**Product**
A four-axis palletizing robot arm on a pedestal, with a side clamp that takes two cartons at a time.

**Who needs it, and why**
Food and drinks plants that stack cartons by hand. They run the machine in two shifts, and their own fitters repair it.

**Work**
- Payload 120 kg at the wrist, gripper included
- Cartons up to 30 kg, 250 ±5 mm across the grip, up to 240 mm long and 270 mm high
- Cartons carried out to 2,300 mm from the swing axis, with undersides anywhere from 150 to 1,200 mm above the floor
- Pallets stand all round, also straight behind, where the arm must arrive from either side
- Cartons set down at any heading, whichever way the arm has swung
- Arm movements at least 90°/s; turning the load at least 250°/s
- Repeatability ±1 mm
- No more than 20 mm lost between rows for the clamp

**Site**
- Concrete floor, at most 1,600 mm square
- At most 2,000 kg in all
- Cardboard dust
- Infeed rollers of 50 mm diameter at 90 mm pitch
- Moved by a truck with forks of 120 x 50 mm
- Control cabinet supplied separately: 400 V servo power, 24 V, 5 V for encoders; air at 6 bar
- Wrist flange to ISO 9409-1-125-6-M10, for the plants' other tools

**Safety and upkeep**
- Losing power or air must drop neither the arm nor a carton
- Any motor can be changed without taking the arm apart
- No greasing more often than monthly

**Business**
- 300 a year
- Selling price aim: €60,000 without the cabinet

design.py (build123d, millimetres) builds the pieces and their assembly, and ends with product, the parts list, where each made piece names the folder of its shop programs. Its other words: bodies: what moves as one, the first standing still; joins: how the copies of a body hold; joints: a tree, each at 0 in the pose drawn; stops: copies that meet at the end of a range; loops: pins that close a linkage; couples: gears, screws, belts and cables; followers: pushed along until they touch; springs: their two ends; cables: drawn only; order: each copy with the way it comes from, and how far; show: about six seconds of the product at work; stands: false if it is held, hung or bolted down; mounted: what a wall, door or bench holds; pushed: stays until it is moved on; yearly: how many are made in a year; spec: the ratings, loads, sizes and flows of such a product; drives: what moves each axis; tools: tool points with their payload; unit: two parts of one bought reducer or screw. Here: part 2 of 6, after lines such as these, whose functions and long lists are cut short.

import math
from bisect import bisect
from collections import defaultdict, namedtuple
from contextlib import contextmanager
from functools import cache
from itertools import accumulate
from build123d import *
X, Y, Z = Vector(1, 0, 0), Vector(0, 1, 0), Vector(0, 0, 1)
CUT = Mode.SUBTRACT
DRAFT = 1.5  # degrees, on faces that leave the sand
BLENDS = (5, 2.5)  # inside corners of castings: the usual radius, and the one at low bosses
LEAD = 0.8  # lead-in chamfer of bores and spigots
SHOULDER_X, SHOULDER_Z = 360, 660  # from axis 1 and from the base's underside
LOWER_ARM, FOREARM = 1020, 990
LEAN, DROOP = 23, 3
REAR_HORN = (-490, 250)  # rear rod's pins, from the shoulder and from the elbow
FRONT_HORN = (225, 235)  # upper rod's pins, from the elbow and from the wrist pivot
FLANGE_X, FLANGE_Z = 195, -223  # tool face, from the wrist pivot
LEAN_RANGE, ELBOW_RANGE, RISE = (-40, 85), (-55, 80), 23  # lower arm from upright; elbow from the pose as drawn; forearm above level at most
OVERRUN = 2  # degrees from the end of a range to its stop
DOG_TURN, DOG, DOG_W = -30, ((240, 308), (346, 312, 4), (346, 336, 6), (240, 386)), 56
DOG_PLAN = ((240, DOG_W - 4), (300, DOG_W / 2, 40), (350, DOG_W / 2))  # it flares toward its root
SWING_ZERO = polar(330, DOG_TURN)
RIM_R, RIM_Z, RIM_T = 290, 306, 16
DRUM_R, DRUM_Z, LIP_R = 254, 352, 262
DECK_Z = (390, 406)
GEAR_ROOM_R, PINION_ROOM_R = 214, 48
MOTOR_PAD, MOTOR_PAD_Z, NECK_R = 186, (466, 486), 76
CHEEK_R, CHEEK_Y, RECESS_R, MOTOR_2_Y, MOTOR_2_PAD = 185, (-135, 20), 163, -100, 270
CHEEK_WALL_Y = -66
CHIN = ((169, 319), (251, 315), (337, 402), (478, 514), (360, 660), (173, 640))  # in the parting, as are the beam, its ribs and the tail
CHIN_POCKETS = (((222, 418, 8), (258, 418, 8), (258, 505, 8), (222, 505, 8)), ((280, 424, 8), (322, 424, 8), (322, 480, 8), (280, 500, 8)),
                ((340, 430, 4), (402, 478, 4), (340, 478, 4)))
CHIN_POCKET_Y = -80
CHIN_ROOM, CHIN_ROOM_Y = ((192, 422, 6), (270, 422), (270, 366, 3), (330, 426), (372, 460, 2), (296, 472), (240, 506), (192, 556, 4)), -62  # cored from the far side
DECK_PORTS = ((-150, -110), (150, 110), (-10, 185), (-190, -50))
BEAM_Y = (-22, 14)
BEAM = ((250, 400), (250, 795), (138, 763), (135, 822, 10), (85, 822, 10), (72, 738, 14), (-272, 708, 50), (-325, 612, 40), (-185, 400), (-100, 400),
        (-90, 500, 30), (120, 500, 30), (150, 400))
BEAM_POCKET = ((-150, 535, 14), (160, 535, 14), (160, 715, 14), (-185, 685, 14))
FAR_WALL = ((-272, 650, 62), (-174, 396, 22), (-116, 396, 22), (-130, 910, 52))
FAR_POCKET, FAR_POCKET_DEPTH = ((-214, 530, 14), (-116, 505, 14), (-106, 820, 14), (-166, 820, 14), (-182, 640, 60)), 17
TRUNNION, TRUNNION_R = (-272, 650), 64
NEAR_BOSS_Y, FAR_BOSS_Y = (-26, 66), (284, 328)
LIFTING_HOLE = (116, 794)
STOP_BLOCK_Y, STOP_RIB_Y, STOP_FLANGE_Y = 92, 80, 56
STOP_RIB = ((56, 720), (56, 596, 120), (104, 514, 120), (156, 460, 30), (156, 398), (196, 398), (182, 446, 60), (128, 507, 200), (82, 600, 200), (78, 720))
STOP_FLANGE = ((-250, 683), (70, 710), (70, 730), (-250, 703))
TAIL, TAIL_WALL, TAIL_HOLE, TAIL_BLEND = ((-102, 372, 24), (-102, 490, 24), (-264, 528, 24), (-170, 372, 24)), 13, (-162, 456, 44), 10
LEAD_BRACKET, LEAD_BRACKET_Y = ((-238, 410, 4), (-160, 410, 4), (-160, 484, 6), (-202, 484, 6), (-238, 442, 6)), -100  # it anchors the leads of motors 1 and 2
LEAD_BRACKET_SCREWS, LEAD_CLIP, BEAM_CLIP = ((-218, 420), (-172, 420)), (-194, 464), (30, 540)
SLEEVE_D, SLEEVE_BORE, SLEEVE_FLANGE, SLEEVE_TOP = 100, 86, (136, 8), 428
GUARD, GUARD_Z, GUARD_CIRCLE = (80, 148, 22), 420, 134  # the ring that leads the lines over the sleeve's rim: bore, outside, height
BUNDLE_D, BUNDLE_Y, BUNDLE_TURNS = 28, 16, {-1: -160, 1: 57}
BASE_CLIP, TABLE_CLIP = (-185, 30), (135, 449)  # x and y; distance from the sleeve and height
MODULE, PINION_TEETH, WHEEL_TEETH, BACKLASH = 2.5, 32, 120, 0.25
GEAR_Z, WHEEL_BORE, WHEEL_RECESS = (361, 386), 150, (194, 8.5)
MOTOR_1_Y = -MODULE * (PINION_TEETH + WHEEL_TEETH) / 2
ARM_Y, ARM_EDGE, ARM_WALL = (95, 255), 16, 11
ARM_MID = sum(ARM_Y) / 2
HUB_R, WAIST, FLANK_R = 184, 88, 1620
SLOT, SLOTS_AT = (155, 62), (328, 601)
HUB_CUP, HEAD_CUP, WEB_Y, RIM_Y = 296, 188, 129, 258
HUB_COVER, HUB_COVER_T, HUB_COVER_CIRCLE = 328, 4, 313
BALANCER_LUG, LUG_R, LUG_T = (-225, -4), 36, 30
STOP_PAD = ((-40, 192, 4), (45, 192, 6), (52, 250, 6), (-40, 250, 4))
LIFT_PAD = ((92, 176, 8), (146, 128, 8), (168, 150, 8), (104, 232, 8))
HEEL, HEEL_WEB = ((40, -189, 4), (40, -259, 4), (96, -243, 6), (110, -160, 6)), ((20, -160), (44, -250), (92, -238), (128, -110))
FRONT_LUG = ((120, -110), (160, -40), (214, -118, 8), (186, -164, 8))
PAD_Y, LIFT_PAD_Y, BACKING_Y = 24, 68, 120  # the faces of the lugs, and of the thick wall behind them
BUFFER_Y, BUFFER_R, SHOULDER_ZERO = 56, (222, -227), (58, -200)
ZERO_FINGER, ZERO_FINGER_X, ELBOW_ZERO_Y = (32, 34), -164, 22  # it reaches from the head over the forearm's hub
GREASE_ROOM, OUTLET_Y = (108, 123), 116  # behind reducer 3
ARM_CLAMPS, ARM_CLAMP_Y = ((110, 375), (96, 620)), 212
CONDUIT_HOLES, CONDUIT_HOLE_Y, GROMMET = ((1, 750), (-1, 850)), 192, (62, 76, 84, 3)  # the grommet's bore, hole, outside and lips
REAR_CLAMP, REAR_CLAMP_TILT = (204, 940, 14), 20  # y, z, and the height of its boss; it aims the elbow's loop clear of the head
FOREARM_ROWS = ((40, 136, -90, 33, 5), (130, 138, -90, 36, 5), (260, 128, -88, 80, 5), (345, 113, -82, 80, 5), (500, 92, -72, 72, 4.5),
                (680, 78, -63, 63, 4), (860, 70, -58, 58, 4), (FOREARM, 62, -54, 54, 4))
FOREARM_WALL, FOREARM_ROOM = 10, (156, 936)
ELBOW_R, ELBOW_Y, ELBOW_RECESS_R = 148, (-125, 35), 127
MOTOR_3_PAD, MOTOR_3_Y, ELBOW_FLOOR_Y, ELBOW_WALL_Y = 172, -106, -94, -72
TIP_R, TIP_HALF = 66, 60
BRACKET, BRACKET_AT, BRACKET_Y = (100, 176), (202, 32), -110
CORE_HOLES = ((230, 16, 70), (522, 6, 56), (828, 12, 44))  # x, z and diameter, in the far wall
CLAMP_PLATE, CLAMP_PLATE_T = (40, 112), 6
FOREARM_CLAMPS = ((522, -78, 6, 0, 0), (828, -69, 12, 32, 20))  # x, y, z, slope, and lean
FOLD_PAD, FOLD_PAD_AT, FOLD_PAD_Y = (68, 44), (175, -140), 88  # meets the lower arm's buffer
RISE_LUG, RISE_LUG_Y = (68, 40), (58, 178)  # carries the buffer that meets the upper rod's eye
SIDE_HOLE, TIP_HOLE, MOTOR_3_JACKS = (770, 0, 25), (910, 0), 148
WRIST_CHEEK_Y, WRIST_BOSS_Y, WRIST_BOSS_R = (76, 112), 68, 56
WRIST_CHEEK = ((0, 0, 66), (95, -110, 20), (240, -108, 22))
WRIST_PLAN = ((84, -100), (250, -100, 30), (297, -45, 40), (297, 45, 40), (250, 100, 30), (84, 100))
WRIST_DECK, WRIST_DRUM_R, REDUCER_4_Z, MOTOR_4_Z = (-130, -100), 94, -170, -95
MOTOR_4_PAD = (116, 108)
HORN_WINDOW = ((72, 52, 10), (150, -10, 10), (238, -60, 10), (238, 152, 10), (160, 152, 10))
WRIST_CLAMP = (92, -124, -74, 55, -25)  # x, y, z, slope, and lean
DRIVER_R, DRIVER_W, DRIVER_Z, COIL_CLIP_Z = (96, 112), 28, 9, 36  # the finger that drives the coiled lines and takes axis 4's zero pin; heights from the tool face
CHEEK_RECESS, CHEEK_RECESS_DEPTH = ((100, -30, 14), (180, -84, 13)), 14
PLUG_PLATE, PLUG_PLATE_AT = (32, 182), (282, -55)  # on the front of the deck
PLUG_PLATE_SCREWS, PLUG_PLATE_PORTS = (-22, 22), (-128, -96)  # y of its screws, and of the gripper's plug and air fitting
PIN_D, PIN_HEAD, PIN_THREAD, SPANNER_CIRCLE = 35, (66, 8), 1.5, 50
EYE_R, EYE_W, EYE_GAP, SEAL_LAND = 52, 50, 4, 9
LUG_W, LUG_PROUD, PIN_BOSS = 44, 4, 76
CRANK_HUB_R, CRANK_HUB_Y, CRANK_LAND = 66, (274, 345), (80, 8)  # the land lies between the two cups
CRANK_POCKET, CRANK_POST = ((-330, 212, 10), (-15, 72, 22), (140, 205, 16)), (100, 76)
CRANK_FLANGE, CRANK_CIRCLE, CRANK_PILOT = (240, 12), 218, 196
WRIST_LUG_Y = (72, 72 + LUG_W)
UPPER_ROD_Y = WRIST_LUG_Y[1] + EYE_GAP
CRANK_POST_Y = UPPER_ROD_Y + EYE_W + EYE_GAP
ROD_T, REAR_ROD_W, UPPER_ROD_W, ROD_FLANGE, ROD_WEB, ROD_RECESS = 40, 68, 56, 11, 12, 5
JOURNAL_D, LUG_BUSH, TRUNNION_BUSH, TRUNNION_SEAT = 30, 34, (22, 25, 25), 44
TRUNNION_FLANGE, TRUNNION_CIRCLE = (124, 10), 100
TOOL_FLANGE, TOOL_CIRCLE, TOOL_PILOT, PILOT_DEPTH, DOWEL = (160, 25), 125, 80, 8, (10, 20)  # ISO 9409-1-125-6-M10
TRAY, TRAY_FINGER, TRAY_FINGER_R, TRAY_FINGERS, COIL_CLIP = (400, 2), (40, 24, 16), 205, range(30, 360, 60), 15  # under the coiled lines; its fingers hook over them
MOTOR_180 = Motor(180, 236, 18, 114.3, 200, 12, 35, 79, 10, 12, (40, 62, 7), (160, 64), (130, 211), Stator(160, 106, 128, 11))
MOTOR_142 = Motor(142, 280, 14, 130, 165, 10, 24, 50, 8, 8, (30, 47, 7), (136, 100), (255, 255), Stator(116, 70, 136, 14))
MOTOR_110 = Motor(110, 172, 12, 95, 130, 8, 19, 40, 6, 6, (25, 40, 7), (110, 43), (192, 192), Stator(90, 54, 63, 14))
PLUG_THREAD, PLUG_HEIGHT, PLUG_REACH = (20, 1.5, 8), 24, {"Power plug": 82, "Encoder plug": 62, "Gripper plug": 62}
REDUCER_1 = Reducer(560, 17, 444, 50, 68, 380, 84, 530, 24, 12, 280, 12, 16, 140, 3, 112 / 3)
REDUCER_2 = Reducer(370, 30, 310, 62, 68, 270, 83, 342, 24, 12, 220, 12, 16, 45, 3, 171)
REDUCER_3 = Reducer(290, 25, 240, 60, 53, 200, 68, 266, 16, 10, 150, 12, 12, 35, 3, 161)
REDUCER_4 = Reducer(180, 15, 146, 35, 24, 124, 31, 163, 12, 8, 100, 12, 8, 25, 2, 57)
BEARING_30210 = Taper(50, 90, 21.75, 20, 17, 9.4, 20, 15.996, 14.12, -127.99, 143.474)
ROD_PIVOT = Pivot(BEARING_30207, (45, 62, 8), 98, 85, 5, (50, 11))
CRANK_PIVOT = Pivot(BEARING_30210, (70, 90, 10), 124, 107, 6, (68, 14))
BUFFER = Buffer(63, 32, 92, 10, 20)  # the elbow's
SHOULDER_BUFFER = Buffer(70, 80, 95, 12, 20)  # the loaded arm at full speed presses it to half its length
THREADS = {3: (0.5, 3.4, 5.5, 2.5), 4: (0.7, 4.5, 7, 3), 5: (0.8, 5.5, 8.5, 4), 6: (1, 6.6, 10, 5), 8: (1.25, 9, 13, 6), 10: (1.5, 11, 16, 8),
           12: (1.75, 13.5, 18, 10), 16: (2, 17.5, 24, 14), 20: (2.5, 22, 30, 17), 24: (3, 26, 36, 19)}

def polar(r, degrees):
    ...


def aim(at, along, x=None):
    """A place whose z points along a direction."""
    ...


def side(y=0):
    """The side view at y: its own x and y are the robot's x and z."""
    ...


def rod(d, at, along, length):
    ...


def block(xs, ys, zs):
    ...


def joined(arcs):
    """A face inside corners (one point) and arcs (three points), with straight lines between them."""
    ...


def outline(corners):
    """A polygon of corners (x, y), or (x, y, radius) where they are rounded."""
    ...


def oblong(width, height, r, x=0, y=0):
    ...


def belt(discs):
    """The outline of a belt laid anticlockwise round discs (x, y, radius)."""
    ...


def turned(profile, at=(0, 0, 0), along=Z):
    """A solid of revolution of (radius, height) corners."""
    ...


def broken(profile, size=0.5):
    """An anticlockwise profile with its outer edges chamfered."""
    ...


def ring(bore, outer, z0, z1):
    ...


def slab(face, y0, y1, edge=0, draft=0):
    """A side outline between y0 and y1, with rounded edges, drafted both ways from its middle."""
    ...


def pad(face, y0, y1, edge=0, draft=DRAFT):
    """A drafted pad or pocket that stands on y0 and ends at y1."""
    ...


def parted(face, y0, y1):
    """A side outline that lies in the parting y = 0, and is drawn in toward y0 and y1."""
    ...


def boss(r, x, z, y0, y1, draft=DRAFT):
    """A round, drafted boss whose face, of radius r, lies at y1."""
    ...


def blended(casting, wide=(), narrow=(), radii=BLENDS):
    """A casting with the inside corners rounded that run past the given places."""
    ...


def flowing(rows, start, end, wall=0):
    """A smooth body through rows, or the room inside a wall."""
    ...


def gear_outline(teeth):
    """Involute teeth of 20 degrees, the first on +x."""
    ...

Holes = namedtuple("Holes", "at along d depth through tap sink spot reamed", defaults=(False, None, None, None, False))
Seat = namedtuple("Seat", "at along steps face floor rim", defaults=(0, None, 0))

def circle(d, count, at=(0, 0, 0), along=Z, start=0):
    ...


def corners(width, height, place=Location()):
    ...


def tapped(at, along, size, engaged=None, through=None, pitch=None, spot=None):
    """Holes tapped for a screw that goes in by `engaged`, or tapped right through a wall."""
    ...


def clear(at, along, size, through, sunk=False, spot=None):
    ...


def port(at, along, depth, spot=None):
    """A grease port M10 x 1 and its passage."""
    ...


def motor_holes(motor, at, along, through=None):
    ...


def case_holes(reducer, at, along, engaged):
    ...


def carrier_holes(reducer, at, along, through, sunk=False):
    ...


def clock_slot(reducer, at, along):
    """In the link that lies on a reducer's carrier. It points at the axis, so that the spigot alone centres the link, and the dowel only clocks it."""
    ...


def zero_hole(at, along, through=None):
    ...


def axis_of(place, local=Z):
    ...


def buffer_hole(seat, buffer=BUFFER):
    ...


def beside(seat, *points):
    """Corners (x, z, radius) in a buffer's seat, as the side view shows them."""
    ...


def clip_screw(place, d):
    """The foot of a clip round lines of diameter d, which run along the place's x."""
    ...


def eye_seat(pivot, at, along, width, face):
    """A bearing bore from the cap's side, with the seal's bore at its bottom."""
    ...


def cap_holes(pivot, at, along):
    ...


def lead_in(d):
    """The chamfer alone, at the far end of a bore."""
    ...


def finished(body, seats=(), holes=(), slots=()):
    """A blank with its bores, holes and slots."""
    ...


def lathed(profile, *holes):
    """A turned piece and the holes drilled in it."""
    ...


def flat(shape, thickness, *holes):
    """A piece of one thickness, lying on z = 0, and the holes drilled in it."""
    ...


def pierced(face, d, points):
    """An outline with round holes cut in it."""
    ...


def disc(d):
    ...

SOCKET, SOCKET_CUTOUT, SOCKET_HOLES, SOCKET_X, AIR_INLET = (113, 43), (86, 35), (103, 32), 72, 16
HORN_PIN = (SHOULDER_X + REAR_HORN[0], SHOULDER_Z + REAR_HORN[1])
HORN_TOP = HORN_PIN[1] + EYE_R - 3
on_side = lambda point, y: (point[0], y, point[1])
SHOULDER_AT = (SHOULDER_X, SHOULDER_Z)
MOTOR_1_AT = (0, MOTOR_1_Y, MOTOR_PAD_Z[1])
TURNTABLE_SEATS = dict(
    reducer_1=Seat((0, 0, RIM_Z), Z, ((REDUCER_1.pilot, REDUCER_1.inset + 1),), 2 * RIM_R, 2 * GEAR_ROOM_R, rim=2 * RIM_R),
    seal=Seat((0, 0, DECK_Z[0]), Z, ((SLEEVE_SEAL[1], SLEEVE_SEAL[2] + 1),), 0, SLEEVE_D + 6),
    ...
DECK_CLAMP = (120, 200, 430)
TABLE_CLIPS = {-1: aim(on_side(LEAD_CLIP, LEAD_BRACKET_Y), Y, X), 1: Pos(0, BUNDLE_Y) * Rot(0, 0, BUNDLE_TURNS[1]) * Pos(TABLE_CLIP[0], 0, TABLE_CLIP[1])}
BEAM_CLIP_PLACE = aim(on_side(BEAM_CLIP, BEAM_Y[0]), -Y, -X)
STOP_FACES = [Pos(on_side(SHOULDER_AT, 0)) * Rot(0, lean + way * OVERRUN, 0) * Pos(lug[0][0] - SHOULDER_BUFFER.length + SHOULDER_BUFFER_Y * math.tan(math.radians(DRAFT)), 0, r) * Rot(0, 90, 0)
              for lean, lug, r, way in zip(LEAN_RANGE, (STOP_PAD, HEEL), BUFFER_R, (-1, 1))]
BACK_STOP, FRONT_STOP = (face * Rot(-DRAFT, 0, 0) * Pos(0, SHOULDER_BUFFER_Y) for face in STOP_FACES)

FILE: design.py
STOP_BLOCK = [*beside(STOP_FACES[0], (40, 0, 6), (-42, 0, 8)), *beside(STOP_FACES[1], (76, -62, 12), (79, 0, 8), (-39, 0, 4), (-39, -8, 4))]
# Two flats, where the legs on which the casting stands upside down are drilled away
LEG_FLATS, LEG_FLAT_D = (Vector(SHOULDER_X, 0, SHOULDER_Z + CHEEK_R - 1), Vector((BEAM[3][0] + BEAM[4][0]) / 2, 0, BEAM[3][1] - 1)), 28
TURNTABLE_HOLES = dict(
    reducer_1=case_holes(REDUCER_1, (0, 0, RIM_Z), Z, 18),
    reducer_2=case_holes(REDUCER_2, on_side(SHOULDER_AT, CHEEK_Y[1]), -Y, 20),
    motor_1=motor_holes(MOTOR_180, MOTOR_1_AT, -Z, MOTOR_PAD_Z[1] - MOTOR_PAD_Z[0]),
    motor_2=motor_holes(MOTOR_180, on_side(SHOULDER_AT, MOTOR_2_Y), Y),  # blind: grease lies behind them
    near_trunnion=tapped(circle(TRUNNION_CIRCLE, 6, on_side(TRUNNION, NEAR_BOSS_Y[0]), Y), Y, 8, 15),
    far_trunnion=tapped(circle(TRUNNION_CIRCLE, 6, on_side(TRUNNION, FAR_BOSS_Y[1]), -Y), -Y, 8, 15),
    back_stop=buffer_hole(BACK_STOP, SHOULDER_BUFFER),
    front_stop=buffer_hole(FRONT_STOP, SHOULDER_BUFFER),
    lifting=tapped([on_side(LIFTING_HOLE, BEAM_Y[0])], Y, 12, 20),
    swing_zero=zero_hole((*SWING_ZERO, DOG[0][1]), Z, 50),
    shoulder_zero=zero_hole((SHOULDER_X + SHOULDER_ZERO[0], BEAM_Y[1], SHOULDER_Z + SHOULDER_ZERO[1]), -Y),
    guard=tapped(circle(GUARD_CIRCLE, 3, (0, 0, GUARD_Z), start=90), -Z, 6, 8),
    clip=tapped([clip_screw(TABLE_CLIPS[1], BUNDLE_D).position], -Z, 6, 10),
    beam_clip=tapped([clip_screw(BEAM_CLIP_PLACE, BUNDLE_D).position], Y, 6, 10),
    bracket=tapped([on_side(p, LEAD_BRACKET_Y) for p in LEAD_BRACKET_SCREWS], Y, 6, 10),
    fill_1=port((0, -DRUM_R + 1, 372), Y, 20, spot=(20, 6)),
    fill_2=port((SHOULDER_X, -54, SHOULDER_Z - 2 + CHEEK_R), -Z, 42, spot=(20, 6)),
    clamp=tapped([DECK_CLAMP], -Z, 6, 10),
    vents=tapped([(x, y, DECK_Z[1]) for x, y in DECK_PORTS], -Z, 10, through=DECK_Z[1] - DECK_Z[0], pitch=1),
    fixture=Holes([Vector(-20, BEAM_Y[1], 600), Vector(130, BEAM_Y[1], 620), Vector(304, CHIN_ROOM_Y, 446), *(Vector(x, FAR_BOSS_Y[1] - LUG_PROUD, z) for x, z in ((-200, 760), (-110, 850)))],
                  -Y, 8, LUG_W - 2 * LUG_PROUD, True))


def tail_room():
    """Inside the tail, with the two holes that carry its core."""
    with BuildPart() as room:
        with BuildSketch() as inside:
            add(outline(TAIL))
            offset(amount=-TAIL_WALL)
        add(pad(inside.sketch_local.face(), BEAM_Y[1], FAR_BOSS_Y[0] + LUG_PROUD, 4))
        add(rod(TAIL_HOLE[2], on_side(TAIL_HOLE, BEAM_Y[0]), Y, FAR_BOSS_Y[1] - BEAM_Y[0]))
    return room.part


def drum_and_far_wall():
    """The far wall rises to the horn. The balancer's 7 kN on it twist the tail with 2 kN m."""
    y0, y1 = FAR_BOSS_Y[0] + LUG_PROUD, FAR_BOSS_Y[1] - LUG_PROUD
    with BuildPart() as drum:
        add(slab(belt(FAR_WALL), y0, y1, 8, DRAFT))
        add(pad(outline(FAR_POCKET), y1 + 1, y1 - FAR_POCKET_DEPTH, 6), mode=CUT)
        add([waisted(r, *at, *FAR_BOSS_Y, sum(FAR_BOSS_Y) / 2) for r, at in ((TRUNNION_R, TRUNNION), (PIN_BOSS / 2, HORN_PIN))])
        add(pad(outline(TAIL), 0, y0 + 10))
        add(tail_room(), mode=CUT)
        add(turned([(0, RIM_Z), (RIM_R, RIM_Z), (RIM_R - 0.5, RIM_Z + RIM_T, 5), (DRUM_R, DRUM_Z, 24), (DRUM_R, DECK_Z[0] - 6, 6), (LIP_R, DECK_Z[0], 4),
                    (LIP_R, DECK_Z[1], 6), (84, DECK_Z[1], 6), (76, DECK_Z[1] + 14, 4), (0, DECK_Z[1] + 14)]))
    return blended(drum.part, [on_side(TAIL[1], y0)], [(TAIL[0][0], ARM_MID, DECK_Z[1])], (TAIL_BLEND, BLENDS[0]))


def near_beam():
    """It arches over the cable sleeve to the balancer, and carries the shoulder's stop block."""
    backing = block((-RIM_R, SHOULDER_X), (0, BEAM_Y[1]), (RIM_Z, HORN_TOP))
    with BuildPart() as beam:
        add(parted(outline(BEAM), *BEAM_Y))
        add(waisted(TRUNNION_R, *TRUNNION, *NEAR_BOSS_Y, 0))
        add(pad(outline(STOP_FLANGE), 0, STOP_FLANGE_Y))
        for shape, y in ((STOP_BLOCK, STOP_BLOCK_Y), (STOP_RIB, STOP_RIB_Y)):
            add(brace := pad(outline(shape), 0, y))
            with BuildPart():  # its blend, as far as the beam reaches
                add(blended(backing + brace, [on_side(shape[0], BEAM_Y[1])]))
                add(pad(outline(BEAM), 0, BEAM_Y[1] + 2 * BLENDS[0]), mode=Mode.INTERSECT)
        add([pad(outline(BEAM_POCKET), BEAM_Y[0] - 1, BEAM_Y[0] + 20, 6), tail_room()], mode=CUT)
    return beam.part


@cache
def turntable_body():
    """It is moulded on its side, parted at y = 0."""
    ring_r = lambda y: CHEEK_R + 2 - abs(y) * math.tan(math.radians(DRAFT))
    with BuildPart() as table:
        add(drum_and_far_wall())
        add(near_beam())
        with BuildPart():
            add(Rot(0, 0, DOG_TURN) * slab(outline(DOG), -DOG_W, DOG_W))
            extrude(Rot(0, 0, DOG_TURN) * outline([*((x, -y, *r) for x, y, *r in DOG_PLAN), *reversed(DOG_PLAN)]), amount=DECK_Z[1], mode=Mode.INTERSECT)
        # motor 1's neck and pad
        add(turned([(0, DECK_Z[0]), (NECK_R - 8, DECK_Z[0]), (NECK_R - 8, DECK_Z[1]), (NECK_R, MOTOR_PAD_Z[0] + 2), (0, MOTOR_PAD_Z[0] + 2)], (0, MOTOR_1_Y, 0)))
        extrude(Plane.XY.offset(MOTOR_PAD_Z[0]) * oblong(MOTOR_PAD, MOTOR_PAD, 20, 0, MOTOR_1_Y), amount=MOTOR_PAD_Z[1] - MOTOR_PAD_Z[0])
        # the cheek: a ring on a ribbed chin, with a ledge at the deck and a boss for the zero pin
        add(turned([(0, CHEEK_Y[0]), (ring_r(CHEEK_Y[0]), CHEEK_Y[0], 9), (ring_r(0), 0), (ring_r(CHEEK_Y[1]), CHEEK_Y[1]), (0, CHEEK_Y[1])], on_side(SHOULDER_AT, 0), Y))
        add(parted(outline(CHIN), CHEEK_Y[0] + 4, BEAM_Y[1]))
        with BuildPart():
            extrude(Plane.XY.offset(DECK_Z[0] - 8) * belt([(100, -165, 60), (306, -116, 26), (306, -26, 26)]), amount=DECK_Z[1] - DECK_Z[0] + 8)
            add(pad(outline([(0, DECK_Z[0] - 5), (345, DECK_Z[0] - 5), (345, DECK_Z[1] - 0.5), (0, DECK_Z[1] - 0.5)]), 0, -230, draft=1.2), mode=Mode.INTERSECT)
        add(parted(Pos(SHOULDER_AT) * belt([(*SHOULDER_ZERO, 13), (SHOULDER_ZERO[0] - 6, 20 + SHOULDER_ZERO[1], 20)]), -BEAM_Y[1], BEAM_Y[1]))
        # bosses on the deck: for the conduit's holder, a clip and the lead bracket
        add(rod(44, DECK_CLAMP, -Z, DECK_CLAMP[2] - DECK_Z[1] + 8))
        extrude(Plane(TABLE_CLIPS[1]) * oblong(22, 44, 8, 0, 11), amount=DECK_Z[1] - TABLE_CLIP[1] - 4, taper=-DRAFT)
        (x0, z), (x1, _) = LEAD_BRACKET_SCREWS
        extrude(Plane.XY.offset(DECK_Z[1] - 4) * oblong(x1 - x0 + 22, 20, 4, (x0 + x1) / 2, LEAD_BRACKET_Y + 10), amount=z + 14 - DECK_Z[1])
        # the recess of motor 2, its pad, and the pockets between the ribs
        add(turned([(0, -1), (RECESS_R + 2, -1), (RECESS_R, MOTOR_2_Y + 4 - CHEEK_Y[0], 6), (MOTOR_2_PAD / 2 + 1, MOTOR_2_Y + 4 - CHEEK_Y[0]), (MOTOR_2_PAD / 2, MOTOR_2_Y - CHEEK_Y[0]),
                    (0, MOTOR_2_Y - CHEEK_Y[0])], on_side(SHOULDER_AT, CHEEK_Y[0]), Y), mode=CUT)
        for pocket in CHIN_POCKETS:
            add(pad(outline(pocket), CHEEK_Y[0] - 1, CHIN_POCKET_Y), mode=CUT)
        with BuildPart(mode=CUT):
            add(slab(outline(CHIN_ROOM), CHIN_ROOM_Y, BEAM_Y[1] + 1))
            add(block((0, BEAM[0][0] + 6), (BEAM_Y[0], CHEEK_Y[1]), (DECK_Z[1], SHOULDER_Z)), mode=CUT)
        # flats on the rim and on the horn, on which it stands to be bored
        add([block((-RIM_R, RIM_R), (-2 * RIM_R, MOTOR_1_Y - MOTOR_PAD / 2), (RIM_Z, DRUM_Z)), block((-RIM_R, 0), FAR_BOSS_Y, (HORN_TOP, HORN_TOP + 4))], mode=CUT)
        # gear rooms
        add(rod(REDUCER_2.pilot - 20, on_side(SHOULDER_AT, CHEEK_WALL_Y), Y, CHEEK_Y[1] - CHEEK_WALL_Y), mode=CUT)
        add(turned([(0, RIM_Z), (GEAR_ROOM_R, RIM_Z), (GEAR_ROOM_R, DECK_Z[0], 6), (0, DECK_Z[0])]), mode=CUT)
        add(rod(2 * PINION_ROOM_R, MOTOR_1_AT, -Z, MOTOR_PAD_Z[1] - GEAR_Z[0] + 7), mode=CUT)
        add(rod(SLEEVE_D + 6, (0, 0, DECK_Z[0]), Z, 40), mode=CUT)
    body = blended(table.part, [(SHOULDER_X, y, SHOULDER_Z + 140) for y in (CHEEK_WALL_Y, MOTOR_2_Y)] + [on_side(pocket[0], CHIN_POCKET_Y) for pocket in CHIN_POCKETS]
                   + [(NECK_R, MOTOR_1_Y, MOTOR_PAD_Z[0]), DECK_CLAMP],
                   [on_side(HORN_PIN, y) for y in FAR_BOSS_Y] + [(TRUNNION[0] + TRUNNION_R, FAR_BOSS_Y[0], TRUNNION[1])])
    return finished(body, [Seat(on_side(TRUNNION, FAR_BOSS_Y[0]), Y, (), rim=2 * TRUNNION_R)])  # this rim's chamfer is cast


def make_turntable():
    with BuildPart() as table:
        add(finished(turntable_body(), TURNTABLE_SEATS.values(), TURNTABLE_HOLES.values()))
        add([rod(LEG_FLAT_D, at, Z, 6) for at in LEG_FLATS], mode=CUT)
    return table.part


LEAD_BRACKET_PLACE = Location(side(LEAD_BRACKET_Y))
LEAD_BRACKET_HOLES = tapped([(LEAD_BRACKET_PLACE.inverse() * clip_screw(TABLE_CLIPS[-1], BUNDLE_D)).position], Z, 6, through=CLAMP_PLATE_T)


def lead_bracket_shape():
    return pierced(outline(LEAD_BRACKET), THREADS[6][1], LEAD_BRACKET_SCREWS)


def make_lead_bracket():
    return flat(lead_bracket_shape(), CLAMP_PLATE_T, LEAD_BRACKET_HOLES)


GUARD_PROFILE = broken([(SLEEVE_D / 2 + 3, 0), (GUARD[1] / 2, 0), (GUARD[1] / 2, 8), (60, 8, 1), (60, GUARD[2], 5), (GUARD[0] / 2, GUARD[2], 10),
                        (GUARD[0] / 2, SLEEVE_TOP + 2 - GUARD_Z), (SLEEVE_D / 2 + 3, SLEEVE_TOP + 2 - GUARD_Z)])
GUARD_HOLES = clear(circle(GUARD_CIRCLE, 3, (0, 0, 8), start=90), -Z, 6, 8)


def make_cable_guard():
    """It turns with the lines, so that they never rub on the sleeve, which stands still."""
    return lathed(GUARD_PROFILE, GUARD_HOLES)


# The pinion lies in the frame of motor 1: z = 0 is the motor's flange face
PINION_Z = (GEAR_Z[0] - 2 - MOTOR_PAD_Z[1], GEAR_Z[1] + 2 - MOTOR_PAD_Z[1])
SHAFT_SHOULDER, PINION_SEAT, PINION_HUB, PINION_WASHER = -6, -86, 60, (44, 6)
KEY_TOP = {10: 3.3, 8: 3.3, 6: 2.8}  # DIN 6885 hub keyways, above the bore
tip_radius = lambda teeth: MODULE * (teeth + 2) / 2


def pinion_profile(stock=0):
    bore, room = MOTOR_180.shaft / 2 - stock, PINION_WASHER[0] / 2 + 1
    return [(room, PINION_Z[0]), (tip_radius(PINION_TEETH), PINION_Z[0]), (tip_radius(PINION_TEETH), PINION_Z[1]), (PINION_HUB / 2, PINION_Z[1], 1),
            (PINION_HUB / 2, SHAFT_SHOULDER), (bore + 0.5, SHAFT_SHOULDER), (bore, SHAFT_SHOULDER - 0.5), (bore, PINION_SEAT), (room, PINION_SEAT)]


def keyway(motor, z0, z1):
    return block((0, motor.shaft / 2 + KEY_TOP[motor.key]), (-motor.key / 2, motor.key / 2), (z0, z1))


def toothed(blank, teeth, z0, z1):
    with BuildPart() as gear:
        add(blank)
        with BuildSketch(Plane.XY.offset(z0)):
            Circle(tip_radius(teeth) + 2)
            add(gear_outline(teeth), mode=CUT)
        extrude(amount=z1 - z0, mode=CUT)
    return gear.part


def make_pinion():
    with BuildPart() as pinion:
        add(toothed(lathed(pinion_profile()), PINION_TEETH, *PINION_Z))
        add(keyway(MOTOR_180, PINION_SEAT, SHAFT_SHOULDER), mode=CUT)
    return pinion.part


PINION_WASHER_PROFILE = broken(ring(THREADS[MOTOR_180.end_screw][1], PINION_WASHER[0], 0, PINION_WASHER[1]))


def make_pinion_washer():
    return lathed(PINION_WASHER_PROFILE)


WHEEL_T, WHEEL_CIRCLE = GEAR_Z[1] - GEAR_Z[0], 174
WHEEL_WEB = WHEEL_T - WHEEL_RECESS[1]
WHEEL_HOLES = clear(circle(WHEEL_CIRCLE, 8, (0, 0, WHEEL_WEB)), -Z, 8, WHEEL_WEB)
WHEEL_PROFILE = [(WHEEL_BORE / 2, LEAD), (WHEEL_BORE / 2 + LEAD, 0), (tip_radius(WHEEL_TEETH), 0), (tip_radius(WHEEL_TEETH), WHEEL_T), (WHEEL_RECESS[0] / 2, WHEEL_T),
                 (WHEEL_RECESS[0] / 2, WHEEL_WEB, 1.5), (WHEEL_BORE / 2, WHEEL_WEB)]


def make_centre_gear():
    return toothed(lathed(WHEEL_PROFILE, WHEEL_HOLES), WHEEL_TEETH, 0, WHEEL_T)


# ======== Lower arm

CARRIER_Y = CHEEK_Y[1] + REDUCER_2.face
LUG_Y = (ARM_MID - LUG_T / 2, ARM_MID + LUG_T / 2)
FLANK_CENTRE = Vector(FLANK_R + WAIST, math.sqrt((FLANK_R + HUB_R) ** 2 - (FLANK_R + WAIST) ** 2))
HEAD_R = (FLANK_CENTRE - Vector(0, LOWER_ARM)).length - FLANK_R
FOLD_STOP = Pos(0, BUFFER_Y, LOWER_ARM) * Rot(0, DROOP - LEAN + ELBOW_RANGE[1] + OVERRUN, 0) * Pos(FOLD_PAD_AT[0], 0, FOLD_PAD_AT[1] - BUFFER.length)
ELBOW_LUG = beside(FOLD_STOP, (-34, -14, 6), (20, -34, 8), (36, -34, 6), (36, 0, 4), (-34, 0, 3))


def on_flank(way, y, z):
    """A place on the arm's front (+1) or rear (-1) flank, with z pointing out of it and x up the arm."""
    tilt = math.asin((z - FLANK_CENTRE.Y) / FLANK_R)
    x = FLANK_CENTRE.X - FLANK_R * math.cos(tilt) - (y - ARM_MID) * math.tan(math.radians(DRAFT))
    return aim((way * x, y, z), (way * math.cos(tilt), 0, -math.sin(tilt)), Vector(way * math.sin(tilt), 0, math.cos(tilt)))


GROMMET_PLACES = [on_flank(way, CONDUIT_HOLE_Y, z) for way, z in CONDUIT_HOLES]
ARM_HOLDERS = [*(aim((x, ARM_CLAMP_Y, z), X, Z) for x, z in ARM_CLAMPS), on_flank(-1, *REAR_CLAMP[:2]) * Pos(0, 0, REAR_CLAMP[2]) * Rot(0, -REAR_CLAMP_TILT, 0)]
LOWER_ARM_SEATS = dict(
    reducer_2=Seat((0, ARM_Y[0], 0), Y, ((REDUCER_2.output, CARRIER_Y - ARM_Y[0]),), 0, 160),
    reducer_3=Seat((0, ARM_Y[0], LOWER_ARM), Y, ((REDUCER_3.output, CARRIER_Y - ARM_Y[0]),), 0, GREASE_ROOM[0]),
    lug=Seat(on_side(BALANCER_LUG, LUG_Y[0]), Y, ((LUG_BUSH, LUG_T),), 2 * LUG_R),
    lug_back=Seat(on_side(BALANCER_LUG, LUG_Y[1]), -Y, lead_in(LUG_BUSH), 2 * LUG_R),
    cover=Seat((0, RIM_Y, 0), -Y, (), HUB_COVER + 4, HUB_CUP),
    crank=Seat((0, RIM_Y, LOWER_ARM), -Y, ((CRANK_PILOT, 6),), CRANK_FLANGE[0] + 8, HEAD_CUP))
LOWER_ARM_SLOTS = [clock_slot(REDUCER_2, (0, CARRIER_Y, 0), Y), clock_slot(REDUCER_3, (0, CARRIER_Y, LOWER_ARM), Y)]

LOWER_ARM_HOLES = dict(
    carrier_2=carrier_holes(REDUCER_2, (0, WEB_Y, 0), -Y, WEB_Y - CARRIER_Y)._replace(spot=(30, 4)),
    carrier_3=carrier_holes(REDUCER_3, (0, WEB_Y, LOWER_ARM), -Y, WEB_Y - CARRIER_Y)._replace(spot=(24, 4)),
    cover=tapped(circle(HUB_COVER_CIRCLE, 6, (0, RIM_Y, 0), -Y), -Y, 6, 12),
    crank=tapped(circle(CRANK_CIRCLE, 8, (0, RIM_Y, LOWER_ARM), -Y), -Y, 10, 18),
    drain_2=port((0, WEB_Y, -55), -Y, 26, spot=(20, 4)),
    drain_3=port((0, OUTLET_Y, LOWER_ARM + round(HEAD_R) - 1), -Z, round(HEAD_R) - GREASE_ROOM[0] / 2),  # out through the top of the head
    zero_way=Holes([Vector(on_side(SHOULDER_ZERO, ARM_MID))], -Y, 12, ARM_MID - BUFFER_Y),
    shoulder_zero=zero_hole(on_side(SHOULDER_ZERO, PAD_Y), Y, BUFFER_Y - PAD_Y),
    elbow_zero=zero_hole((ZERO_FINGER_X - ZERO_FINGER[0] / 2, ELBOW_ZERO_Y, LOWER_ARM), X, ZERO_FINGER[0] - 2),
    stop=buffer_hole(FOLD_STOP),
    clamps=tapped([at.position for at in ARM_HOLDERS[:2]], -X, 6, 10),
    rear_clamp=tapped([ARM_HOLDERS[2].position], -axis_of(ARM_HOLDERS[2]), 6, 10),
    fixture=tapped([(x, ARM_Y[1], z + 3 * x) for z in SLOTS_AT for x in (-14, 14)], -Y, 8, through=ARM_WALL),
    face=tapped([(-102, ARM_Y[0], 198)], Y, 8, through=ARM_WALL),
    pads=tapped([(30, PAD_Y, 230), *(on_side(p, PAD_Y) for p in beside(FOLD_STOP, (-14, -10), (22, -16)))], Y, 8, 12))


def arm_outline(inset=0):
    """Hub and head, joined by two hollow flanks."""
    centre, head, hub_r, head_r = FLANK_CENTRE, Vector(0, LOWER_ARM), HUB_R - inset, HEAD_R - inset
    low, waist, high = centre.normalized() * hub_r, Vector(WAIST - inset, centre.Y), head + (centre - head).normalized() * head_r
    back = lambda p: Vector(-p.X, p.Y)
    return joined([[low, waist, high], [high, head + Vector(0, head_r), back(high)], [back(high), back(waist), back(low)], [back(low), Vector(0, -hub_r), low]])


@cache
def lower_arm_skin():
    with BuildPart() as arm:
        add(slab(arm_outline(), *ARM_Y, ARM_EDGE, DRAFT))
        add(boss(HUB_COVER / 2 + 1, 0, 0, ARM_Y[1] - 5, RIM_Y))
        add(boss(CRANK_FLANGE[0] / 2 + 3, 0, LOWER_ARM, ARM_Y[1] - 5, RIM_Y))
        # lugs that meet the buffers, and the balancer's lug
        for shape in (STOP_PAD, LIFT_PAD, HEEL, ELBOW_LUG):
            add(slab(outline(shape), LIFT_PAD_Y if shape is LIFT_PAD else PAD_Y, ARM_MID if shape is HEEL else ARM_Y[0] + ARM_WALL - 2))
        add(slab(outline(HEEL_WEB), ARM_Y[0] + 4, ARM_MID - 2))
        rib = outline([(30, PAD_Y + 12 - BUFFER_Y), (100, ARM_Y[0] + 2 - BUFFER_Y), (30, ARM_Y[0] + 2 - BUFFER_Y)])
        extrude(Plane(FOLD_STOP).offset(-10) * rib, amount=-12)
        add(slab(outline(FRONT_LUG), ARM_MID - 22, ARM_MID + 22, 5, DRAFT))
        add(slab(belt([(*BALANCER_LUG, LUG_R + 3), (-150, -40, 14), (-150, 32, 14)]), LUG_Y[0] + LUG_PROUD, LUG_Y[1] - LUG_PROUD, 0, DRAFT))
        add(rod(2 * LUG_R - 4, on_side(BALANCER_LUG, LUG_Y[0]), Y, LUG_T))
        add([at * rod(44, (0, 0, 0), -Z, depth) for at, depth in zip(ARM_HOLDERS, (22, 22, 28))])
        # the zero pin's finger, and its root on the head, which is thicker so that it feeds the finger
        for shape, end, edge in ((oblong(*ZERO_FINGER, 8, ZERO_FINGER_X, LOWER_ARM), ELBOW_ZERO_Y - 12, 2),
                                 (oblong(ZERO_FINGER[0], ZERO_FINGER[1] + 6, 4, ZERO_FINGER_X + 20, LOWER_ARM), ARM_Y[0] + 4, 0)):
            add([pad(shape, ARM_MID, end, edge), pad(shape, ARM_MID, ARM_MID + 4, edge)])
    return arm.part


@cache
def lower_arm_room():
    with BuildPart() as room:
        add(slab(arm_outline(ARM_WALL), ARM_Y[0] + ARM_WALL, ARM_Y[1] - ARM_WALL, ARM_EDGE - 8, DRAFT))
        add(block((-HUB_R, HUB_R), ARM_Y, (110, LOWER_ARM - 70)), mode=Mode.INTERSECT)
        add([rod(HUB_CUP + 36, (0, 0, 0), Y, RIM_Y), rod(CRANK_FLANGE[0] + 2, (0, 0, LOWER_ARM), Y, RIM_Y)], mode=CUT)
        add([at * rod(30, (0, 0, 0), -Z, 22) for at in ARM_HOLDERS], mode=CUT)
        add([block(xs, (ARM_Y[0], BACKING_Y), zs) for xs, zs in (((-70, 70), (110, 246)), ((-HUB_R, -30), (725, 830)))], mode=CUT)
    return room.part


@cache
def lower_arm_body():
    with BuildPart() as arm:
        add(lower_arm_skin())
        add(lower_arm_room(), mode=CUT)
        with BuildSketch(side(ARM_Y[0] + ARM_WALL + 2)):
            with Locations(*[(0, z) for z in SLOTS_AT]):
                SlotOverall(*SLOT, rotation=90)
        extrude(amount=ARM_WALL + 2, mode=CUT)
        for z, cup, seat in ((0, HUB_CUP, LOWER_ARM_SEATS["reducer_2"]), (LOWER_ARM, HEAD_CUP, LOWER_ARM_SEATS["reducer_3"])):
            add(turned([(0, WEB_Y + 2), (cup / 2 - 2, WEB_Y + 2, 4), (cup / 2, RIM_Y), (0, RIM_Y)], (0, 0, z), Y), mode=CUT)
            add(rod(seat.floor, (0, ARM_Y[0], z), Y, CARRIER_Y + 6 - ARM_Y[0]), mode=CUT)
        add(rod(GREASE_ROOM[0], (0, ARM_Y[0], LOWER_ARM), Y, GREASE_ROOM[1] - ARM_Y[0]), mode=CUT)
        add([at * rod(GROMMET[1], (0, 0, ARM_WALL), -Z, 3 * ARM_WALL) for at in GROMMET_PLACES], mode=CUT)
    return blended(arm.part, [on_side(STOP_PAD[3], ARM_Y[0]), on_side(FRONT_LUG[1], ARM_MID), (-HUB_R, ARM_MID, BALANCER_LUG[1]),
                              *((at * Pos(22, 0, -8)).position for at in ARM_HOLDERS)],
                   [(0, ARM_Y[1], -HUB_COVER / 2), (0, ARM_Y[1], LOWER_ARM + CRANK_FLANGE[0] / 2), on_side(LIFT_PAD[0], ARM_Y[0]), on_side(HEEL[0], ARM_Y[0])])


def make_lower_arm():
    return finished(lower_arm_body(), LOWER_ARM_SEATS.values(), LOWER_ARM_HOLES.values(), LOWER_ARM_SLOTS)


def hub_cover_shape():
    return pierced(disc(HUB_COVER), THREADS[6][1], circle(HUB_COVER_CIRCLE, 6))


def make_hub_cover():
    return flat(hub_cover_shape(), HUB_COVER_T)


# ======== Forearm

BRACKET_PLACE = aim(on_side(BRACKET_AT, BRACKET_Y), -Y)
CLAMP_PLACES = [aim((x, y, z), -Y) * Rot(0, 0, -slope) * Rot(0, -lean, 0) for x, y, z, slope, lean in FOREARM_CLAMPS]
BRACKET_HOLDERS = ((-18, 56, -90), (26, -22, 0))  # x, y, turn
# The forearm is stopped 21 degrees short of the upper parallelogram's dead centre
RISE_STOP = Rot(0, RISE + OVERRUN - math.degrees(math.atan2(*FRONT_HORN[::-1])), 0) * Pos(math.hypot(*FRONT_HORN), UPPER_ROD_Y + EYE_W / 2, -EYE_R - BUFFER.length)
bracket_points = lambda place=Location(): corners(BRACKET[0] - 22, BRACKET[1] - 22, place)
clamp_points = lambda place=Location(): corners(CLAMP_PLATE[0] - 20, CLAMP_PLATE[1] - 24, place)
FOREARM_SEATS = dict(
    motor_3=Seat((0, MOTOR_3_Y, 0), Y, ((MOTOR_142.spigot, ELBOW_WALL_Y - MOTOR_3_Y),), 232),
    rim=Seat((0, ELBOW_Y[0], 0), Y, (), 2 * ELBOW_R, 2 * ELBOW_RECESS_R),
    reducer_3=Seat((0, ELBOW_Y[1], 0), -Y, ((REDUCER_3.pilot, REDUCER_3.inset + 1),), 2 * ELBOW_R, REDUCER_3.pilot - 20),
    tip=Seat((FOREARM, -TIP_HALF, 0), Y, ((PIN_D, 2 * TIP_HALF),), 2 * TIP_R),
    tip_back=Seat((FOREARM, TIP_HALF, 0), -Y, lead_in(PIN_D), 2 * TIP_R))
FOREARM_HOLES = dict(
    reducer_3=case_holes(REDUCER_3, (0, ELBOW_Y[1], 0), -Y, 15),
    motor_3=motor_holes(MOTOR_142, (0, MOTOR_3_Y, 0), Y),
    bracket=tapped(bracket_points(BRACKET_PLACE), Y, 6, 11),
    reliefs=Holes([(BRACKET_PLACE * Pos(x, y)).position for x, y, _ in BRACKET_HOLDERS], Y, 8, 2),  # under the holders' screws
    **{f"clamp_{k + 1}": tapped(clamp_points(place), -axis_of(place), 6, 11) for k, place in enumerate(CLAMP_PLACES)},
    fill=port((1 - ELBOW_R, -50, 0), X, 42),
    stop=buffer_hole(RISE_STOP),
    zero=zero_hole((-ELBOW_R, ELBOW_ZERO_Y, 0), X),
    jacks=tapped(corners(MOTOR_3_JACKS, MOTOR_3_JACKS, aim((0, MOTOR_3_Y, 0), Y)), Y, 8, 12),  # for the rods that guide the motor out
    side=Holes([Vector(on_side(SIDE_HOLE, FOREARM_ROWS[5][2]))], Y, SIDE_HOLE[2], 2 * FOREARM_WALL, True),
    tip=tapped([on_side(TIP_HOLE, FOREARM_ROWS[6][2])], Y, 8, through=FOREARM_WALL + 3),
    fixture=Holes([*(Vector(CORE_HOLES[0][0], BRACKET_Y, CORE_HOLES[0][1] + z) for z in (-24, 24)), *(at.position - Y * 2 for at in CLAMP_PLACES)], Y, 8, 40, True))  # under the plates


@cache
def forearm_skin():
    with BuildPart() as arm:
        add(flowing(FOREARM_ROWS, FOREARM_ROWS[0][0], FOREARM))
        add(rod(2 * ELBOW_R + 18, (0, ELBOW_Y[1] - 5, 0), Y, 100), mode=CUT)  # room for the reducer's flange
        add(turned([(0, ELBOW_Y[0]), (ELBOW_R - 3.5, ELBOW_Y[0], 6), (ELBOW_R, 0), (ELBOW_R - 1, ELBOW_Y[1]), (0, ELBOW_Y[1])], along=Y))
        add(turned([(0, -TIP_HALF), (TIP_R - 2, -TIP_HALF, 6), (TIP_R, 0), (TIP_R - 2, TIP_HALF, 6), (0, TIP_HALF)], (FOREARM, 0, 0), Y))
        add(pad(oblong(*FOLD_PAD, 4, FOLD_PAD_AT[0], FOLD_PAD_AT[1] + FOLD_PAD[1] / 2), 0, FOLD_PAD_Y))
        add(slab(outline(beside(RISE_STOP, *((i * RISE_LUG[0] / 2, j * RISE_LUG[1], 3) for i, j in ((-1, -1), (1, -1), (1, 0), (-1, 0))))), *RISE_LUG_Y))
        # pads for the cable bracket and the two conduit clamps
        for place, size in ((BRACKET_PLACE, BRACKET), *((p, CLAMP_PLATE) for p in CLAMP_PLACES)):
            with BuildPart():
                upright = Plane(place.position - Y * 10, x_dir=axis_of(place, Y).cross(-Y), z_dir=-Y)
                extrude(upright * oblong(size[0] + 4, size[1] + 2, 8), amount=place.position.Y + 14, taper=-DRAFT)
                split(bisect_by=Plane(place), keep=Keep.BOTTOM)
    return arm.part


@cache
def forearm_room():
    with BuildPart() as room:
        add(flowing(FOREARM_ROWS, *FOREARM_ROOM, FOREARM_WALL))
        add([rod(26, p, Y, 26) for place in CLAMP_PLACES for p in clamp_points(place)], mode=CUT)
        add(block((RISE_STOP.position.X - 30, RISE_STOP.position.X + 45), RISE_LUG_Y, (-ELBOW_R, ELBOW_R)), mode=CUT)  # a thick band behind the lug
    return room.part


@cache
def forearm_body():
    with BuildPart() as arm:
        add(forearm_skin())
        add(forearm_room(), mode=CUT)
        for x, z, d in CORE_HOLES:
            add(rod(d, (x, 0, z), Y, 100), mode=CUT)
        add(turned([(0, ELBOW_Y[0] - 1), (ELBOW_RECESS_R + 1, ELBOW_Y[0] - 1), (ELBOW_RECESS_R, ELBOW_FLOOR_Y, 4), (0, ELBOW_FLOOR_Y)], along=Y), mode=CUT)
        add(pad(oblong(MOTOR_3_PAD, MOTOR_3_PAD, 20), ELBOW_FLOOR_Y + 1, MOTOR_3_Y))
        add(rod(REDUCER_3.pilot - 20, (0, ELBOW_WALL_Y, 0), Y, ELBOW_Y[1] - ELBOW_WALL_Y), mode=CUT)
    return blended(arm.part, [(-REDUCER_3.pilot / 2, ELBOW_WALL_Y, 0), (-MOTOR_3_PAD / 2, ELBOW_FLOOR_Y, 0), (BRACKET_AT[0] + BRACKET[0] / 2, FOREARM_ROWS[2][2], 0)])


def make_forearm():
    return finished(forearm_body(), FOREARM_SEATS.values(), FOREARM_HOLES.values())


BRACKET_HOLES = tapped([(x, y, CLAMP_PLATE_T) for x, y, _ in BRACKET_HOLDERS], -Z, 6, through=CLAMP_PLATE_T)
CLAMP_PLATE_HOLES = tapped([(0, 0, CLAMP_PLATE_T)], -Z, 6, through=CLAMP_PLATE_T)


def bracket_shape():
    return pierced(oblong(*BRACKET, 6), THREADS[6][1], bracket_points())


def clamp_plate_shape():
    return pierced(oblong(*CLAMP_PLATE, 6), THREADS[6][1], clamp_points())


def make_cable_bracket():
    return flat(bracket_shape(), CLAMP_PLATE_T, BRACKET_HOLES)


def make_clamp_plate():
    return flat(clamp_plate_shape(), CLAMP_PLATE_T, CLAMP_PLATE_HOLES)


# ======== Wrist housing and tool flange

WRIST_FACE_Y = WRIST_BOSS_Y + EYE_W
WRIST_HOLDER = aim(WRIST_CLAMP[:3], -Y) * Rot(0, 0, WRIST_CLAMP[3]) * Rot(0, -WRIST_CLAMP[4], 0)
DRIVER_CLIP = aim((FLANGE_X - DRIVER_R[1], 0, FLANGE_Z + COIL_CLIP_Z), -X, -Y)
FLANGE_ZERO_Z = TOOL_FLANGE[1] - 7
WRIST_SEATS = dict(
    near=eye_seat(ROD_PIVOT, (0, -WRIST_FACE_Y, 0), Y, EYE_W, 2 * WRIST_BOSS_R),
    far=eye_seat(ROD_PIVOT, (0, WRIST_FACE_Y, 0), -Y, EYE_W, 2 * WRIST_BOSS_R),
    horn=Seat(on_side(FRONT_HORN, WRIST_LUG_Y[1]), -Y, ((PIN_D, LUG_W),), 80, rim=PIN_BOSS),
    horn_head=Seat(on_side(FRONT_HORN, WRIST_LUG_Y[0]), Y, lead_in(PIN_D), 80, rim=PIN_BOSS),
    motor_4=Seat((FLANGE_X, 0, MOTOR_4_Z), -Z, ((MOTOR_110.spigot, 28),)),
    reducer_4=Seat((FLANGE_X, 0, REDUCER_4_Z), Z, ((REDUCER_4.pilot, REDUCER_4.inset + 1),), 2 * WRIST_DRUM_R, REDUCER_4.pilot - 16))
WRIST_HOLES = dict(
    near_cap=cap_holes(ROD_PIVOT, (0, -WRIST_FACE_Y, 0), Y),
    far_cap=cap_holes(ROD_PIVOT, (0, WRIST_FACE_Y, 0), -Y),
    motor_4=motor_holes(MOTOR_110, (FLANGE_X, 0, MOTOR_4_Z), -Z),
    reducer_4=case_holes(REDUCER_4, (FLANGE_X, 0, REDUCER_4_Z), Z, 15),
    clamp=tapped([WRIST_HOLDER.position], -axis_of(WRIST_HOLDER), 6, 10),
    coil_clip=tapped([clip_screw(DRIVER_CLIP, COIL_CLIP).position], X, 6, 10),
    fill=port((WRIST_PLAN[2][0], 0, sum(WRIST_DECK) / 2), -X, 58),
    plug_plate=tapped([(PLUG_PLATE_AT[0], y, WRIST_DECK[1]) for y in PLUG_PLATE_SCREWS], -Z, 6, 14),
    zero=zero_hole((FLANGE_X - DRIVER_R[1], 0, FLANGE_Z + FLANGE_ZERO_Z), X, DRIVER_R[1] - DRIVER_R[0]),
    fixture=Holes([Vector(x, WRIST_CHEEK_Y[1], z) for x, z in ((258, 20), (256, 140), (112, 138))], -Y, 8, WRIST_CHEEK_Y[1] - WRIST_CHEEK_Y[0], True))


@cache
def wrist_body():
    with BuildPart() as wrist:
        add(slab(belt(WRIST_CHEEK), -WRIST_CHEEK_Y[1], -WRIST_CHEEK_Y[0], 7))
        add(pad(belt(CHEEK_RECESS), -WRIST_CHEEK_Y[1], CHEEK_RECESS_DEPTH - WRIST_CHEEK_Y[1], 4), mode=CUT)
        with BuildPart() as horn:
            add(slab(belt([WRIST_CHEEK[0], WRIST_CHEEK[1], (258, -108, 22), (*FRONT_HORN, EYE_R)]), *WRIST_CHEEK_Y, 7))
            add(slab(outline(HORN_WINDOW), 0, WRIST_FACE_Y), mode=CUT)
        extrude(Plane.XY.offset(WRIST_DECK[0] + 2) * outline(WRIST_PLAN), amount=WRIST_DECK[1] - WRIST_DECK[0] - 2)
        add(rod(2 * WRIST_DRUM_R, (FLANGE_X, 0, REDUCER_4_Z), Z, WRIST_DECK[0] + 10 - REDUCER_4_Z))
        extrude(Plane.XY.offset(WRIST_DECK[1]) * oblong(*MOTOR_4_PAD, 12, FLANGE_X), amount=MOTOR_4_Z - WRIST_DECK[1])
        for way in (-1, 1):
            add(rod(2 * WRIST_BOSS_R, (0, way * WRIST_BOSS_Y, 0), Y * way, EYE_W))
        add(rod(PIN_BOSS, on_side(FRONT_HORN, WRIST_LUG_Y[0]), Y, LUG_W))
        with BuildPart():
            add(rod(44, Vector(WRIST_CLAMP[:3]) - Y * 14, Y, 34))
            split(bisect_by=Plane(WRIST_HOLDER), keep=Keep.BOTTOM)
        rear, inner, tip = FLANGE_X - DRIVER_R[1], FLANGE_X - DRIVER_R[0], FLANGE_Z + DRIVER_Z
        add(slab(outline([(rear, tip, 4), (inner, tip, 4), (inner, REDUCER_4_Z + 8), (inner + 8, REDUCER_4_Z + 16), (inner + 8, WRIST_DECK[0] + 8), (rear, WRIST_DECK[0] + 8)]),
                 -DRIVER_W / 2, DRIVER_W / 2))
        add(rod(REDUCER_4.pilot - 16, (FLANGE_X, 0, REDUCER_4_Z), Z, MOTOR_4_Z - 28 - REDUCER_4_Z), mode=CUT)
    return blended(wrist.part, [(-WRIST_BOSS_R, way * y, 0) for way in (-1, 1) for y in WRIST_CHEEK_Y],
                   [*(on_side(FRONT_HORN, y) for y in WRIST_CHEEK_Y), (WRIST_CLAMP[0] - 22, -WRIST_CHEEK_Y[1], WRIST_CLAMP[2]), (FLANGE_X + MOTOR_4_PAD[0] / 2, 0, WRIST_DECK[1])])


def make_wrist_housing():
    return finished(wrist_body(), WRIST_SEATS.values(), WRIST_HOLES.values())


PLUG_PLATE_HOLES = [tapped([(PLUG_PLATE_AT[0], y, CLAMP_PLATE_T)], -Z, size, through=CLAMP_PLATE_T, pitch=pitch)
                    for y, (size, pitch) in zip(PLUG_PLATE_PORTS, (PLUG_THREAD[:2], (AIR_INLET, 1)))]


def plug_plate_shape():
    return pierced(oblong(*PLUG_PLATE, 8, *PLUG_PLATE_AT), THREADS[6][1], WRIST_HOLES["plug_plate"].at)


def make_plug_plate():
    return flat(plug_plate_shape(), CLAMP_PLATE_T, *PLUG_PLATE_HOLES)


# The tool flange stands on its tool face
FLANGE_FLOOR = REDUCER_4_Z - REDUCER_4.face - FLANGE_Z
TOOL_FLANGE_PROFILE = broken([(0, PILOT_DEPTH), (TOOL_PILOT / 2, PILOT_DEPTH), (TOOL_PILOT / 2, 0), (TOOL_FLANGE[0] / 2, 0), (TOOL_FLANGE[0] / 2, TOOL_FLANGE[1]),
                              (REDUCER_4.output / 2, TOOL_FLANGE[1]), (REDUCER_4.output / 2, FLANGE_FLOOR), (0, FLANGE_FLOOR)])
DOWEL_AT = polar(TOOL_CIRCLE / 2, 30)
TOOL_FLANGE_SLOT = clock_slot(REDUCER_4, (0, 0, FLANGE_FLOOR), -Z)
TOOL_FLANGE_HOLES = dict(
    carrier=carrier_holes(REDUCER_4, (0, 0, 0), Z, FLANGE_FLOOR, sunk=True),
    tool=tapped(circle(TOOL_CIRCLE, 6), Z, 10, 11),
    dowel=Holes([Vector(*DOWEL_AT)], Z, DOWEL[0], 12, reamed=True),
    zero=zero_hole((-TOOL_FLANGE[0] / 2, 0, FLANGE_ZERO_Z), X),
    drain=tapped([(0, 0, PILOT_DEPTH)], Z, 10, through=FLANGE_FLOOR - PILOT_DEPTH, pitch=1))


def make_tool_flange():
    return finished(lathed(TOOL_FLANGE_PROFILE), holes=TOOL_FLANGE_HOLES.values(), slots=[TOOL_FLANGE_SLOT])


# ======== Bell crank, rods and pivots

CRANK_W = CRANK_HUB_Y[1] - CRANK_HUB_Y[0]
# Its two bearings stand back to back, as the upper rod pulls far to one side of them
CRANK_CUP_AT = CRANK_PIVOT.seal[2] + 1 + BEARING_30210.width  # the land's near face, from the hub's inner side
CRANK_POST_TIP = CRANK_POST[0] - 2 * (FAR_BOSS_Y[0] - CRANK_POST_Y) * math.tan(math.radians(DRAFT))
CRANK_SEATS = dict(
    hub=Seat((0, CRANK_HUB_Y[1], 0), -Y, ((BEARING_30210.outer, CRANK_W - CRANK_CUP_AT - CRANK_LAND[1]), (CRANK_LAND[0], CRANK_W - CRANK_CUP_AT)), 2 * CRANK_HUB_R, rim=2 * CRANK_HUB_R),
    hub_back=Seat((0, CRANK_HUB_Y[0], 0), Y, ((BEARING_30210.outer, CRANK_CUP_AT),), 2 * CRANK_HUB_R, CRANK_LAND[0], rim=2 * CRANK_HUB_R),
    rear=Seat(on_side(REAR_HORN, FAR_BOSS_Y[1]), -Y, ((PIN_D, LUG_W),), 80, rim=PIN_BOSS),
    rear_head=Seat(on_side(REAR_HORN, FAR_BOSS_Y[0]), Y, lead_in(PIN_D), 80, rim=PIN_BOSS),
    front=Seat(on_side(FRONT_HORN, CRANK_POST_Y), Y, ((PIN_D, LUG_W),), CRANK_POST[0], rim=CRANK_POST_TIP),
    front_head=Seat(on_side(FRONT_HORN, CRANK_POST_Y + LUG_W), -Y, lead_in(PIN_D), 68))
CRANK_HOLES = dict(cap=cap_holes(CRANK_PIVOT, (0, CRANK_HUB_Y[1], 0), -Y),
                   fixture=Holes([Vector(x, sum(FAR_BOSS_Y) / 2 + ROD_WEB / 2, z) for x, z in ((-230, 194), (-15, 100), (90, 190))], -Y, 8, ROD_WEB, True))


@cache
def bell_crank_body():
    y0, y1, mid = FAR_BOSS_Y[0] + LUG_PROUD, FAR_BOSS_Y[1] - LUG_PROUD, sum(FAR_BOSS_Y) / 2
    with BuildPart() as crank:
        add(slab(belt([(0, 0, 56), (*FRONT_HORN, 44), (*REAR_HORN, 48)]), y0, y1, 6, DRAFT))
        add(pad(outline(CRANK_POCKET), y0 - 1, mid - ROD_WEB / 2, 4, 3), mode=CUT)
        add(pad(outline(CRANK_POCKET), y1 + 1, mid + ROD_WEB / 2, 4, 3), mode=CUT)
        for (x, z), r, ends in (((0, 0), CRANK_HUB_R, CRANK_HUB_Y), (REAR_HORN, PIN_BOSS / 2, FAR_BOSS_Y), (FRONT_HORN, CRANK_POST[0] / 2, (CRANK_POST_Y, FAR_BOSS_Y[1]))):
            add(waisted(r, x, z, *ends, mid))
        add(turned([(0, 0), (35, 0), (35.5, -5), (CRANK_POST[1] / 2 + 1, -5), (CRANK_POST[1] / 2 + 2, FAR_BOSS_Y[1] - CRANK_POST_Y - LUG_W),
                    (0, FAR_BOSS_Y[1] - CRANK_POST_Y - LUG_W)], on_side(FRONT_HORN, CRANK_POST_Y + LUG_W), Y), mode=CUT)
    return blended(crank.part, [(0, y1, CRANK_HUB_R), (FRONT_HORN[0] - CRANK_POST[0] / 2, y0, FRONT_HORN[1])], [on_side(REAR_HORN, y) for y in (y0, y1)])


def waisted(r, x, z, y0, y1, parting):
    """A boss through a casting, drafted both ways from the parting."""
    wide = r + min(parting - y0, y1 - parting) * math.tan(math.radians(DRAFT))
    end = lambda y: wide - abs(y - parting) * math.tan(math.radians(DRAFT))
    return turned([(0, y0), (end(y0), y0), (wide, parting), (end(y1), y1), (0, y1)], (x, 0, z), Y)


def make_bell_crank():
    return finished(bell_crank_body(), CRANK_SEATS.values(), CRANK_HOLES.values())


def middle_line(length, bow):
    return Edge.make_three_point_arc((0, 0), (length / 2, bow), (length, 0)) if bow else Edge.make_line((0, 0), (length, 0))


def rod_features(length, cap_sides, bow):
    """Seats and holes of a rod along x, whose eyes take their caps on the given sides."""
    seats, holes = [], []
    for x, far in zip((0, length), cap_sides):
        mouth, along = (x, EYE_W * far, 0), -Y if far else Y
        seat = eye_seat(ROD_PIVOT, mouth, along, EYE_W, 2 * EYE_R)
        seats += [seat._replace(steps=(seat.steps[0], (ROD_PIVOT.seal[1], EYE_W - LEAD))), Seat(Vector(mouth) + along * EYE_W, -along, lead_in(ROD_PIVOT.seal[1]), 2 * EYE_R, rim=2 * EYE_R)]
        holes += [cap_holes(ROD_PIVOT, mouth, along)]
    holes += [Holes([Vector(on_side(tuple(middle_line(length, bow) @ u), (EYE_W + ROD_WEB) / 2)) for u in (0.13, 0.4, 0.6, 0.87)], -Y, 8, (ROD_T + ROD_WEB) / 2, True)]  # for the fixture
    return seats, holes


def band(length, bow, width, start, end):
    """A strip with round ends along a rod's middle line, between two fractions of its length."""
    line = middle_line(length, bow)
    across = lambda u, way: line @ u + Z.cross(line % u) * (way * width / 2)
    cap = lambda u, way: [across(u, -way), line @ u + (line % u) * (way * width / 2), across(u, way)]
    sides = [[across(u, -1) for u in (start, (start + end) / 2, end)], [across(u, 1) for u in (end, (start + end) / 2, start)]]
    return joined([sides[0], cap(end, 1), sides[1], cap(start, -1)] if bow else [cap(end, 1), cap(start, -1)])
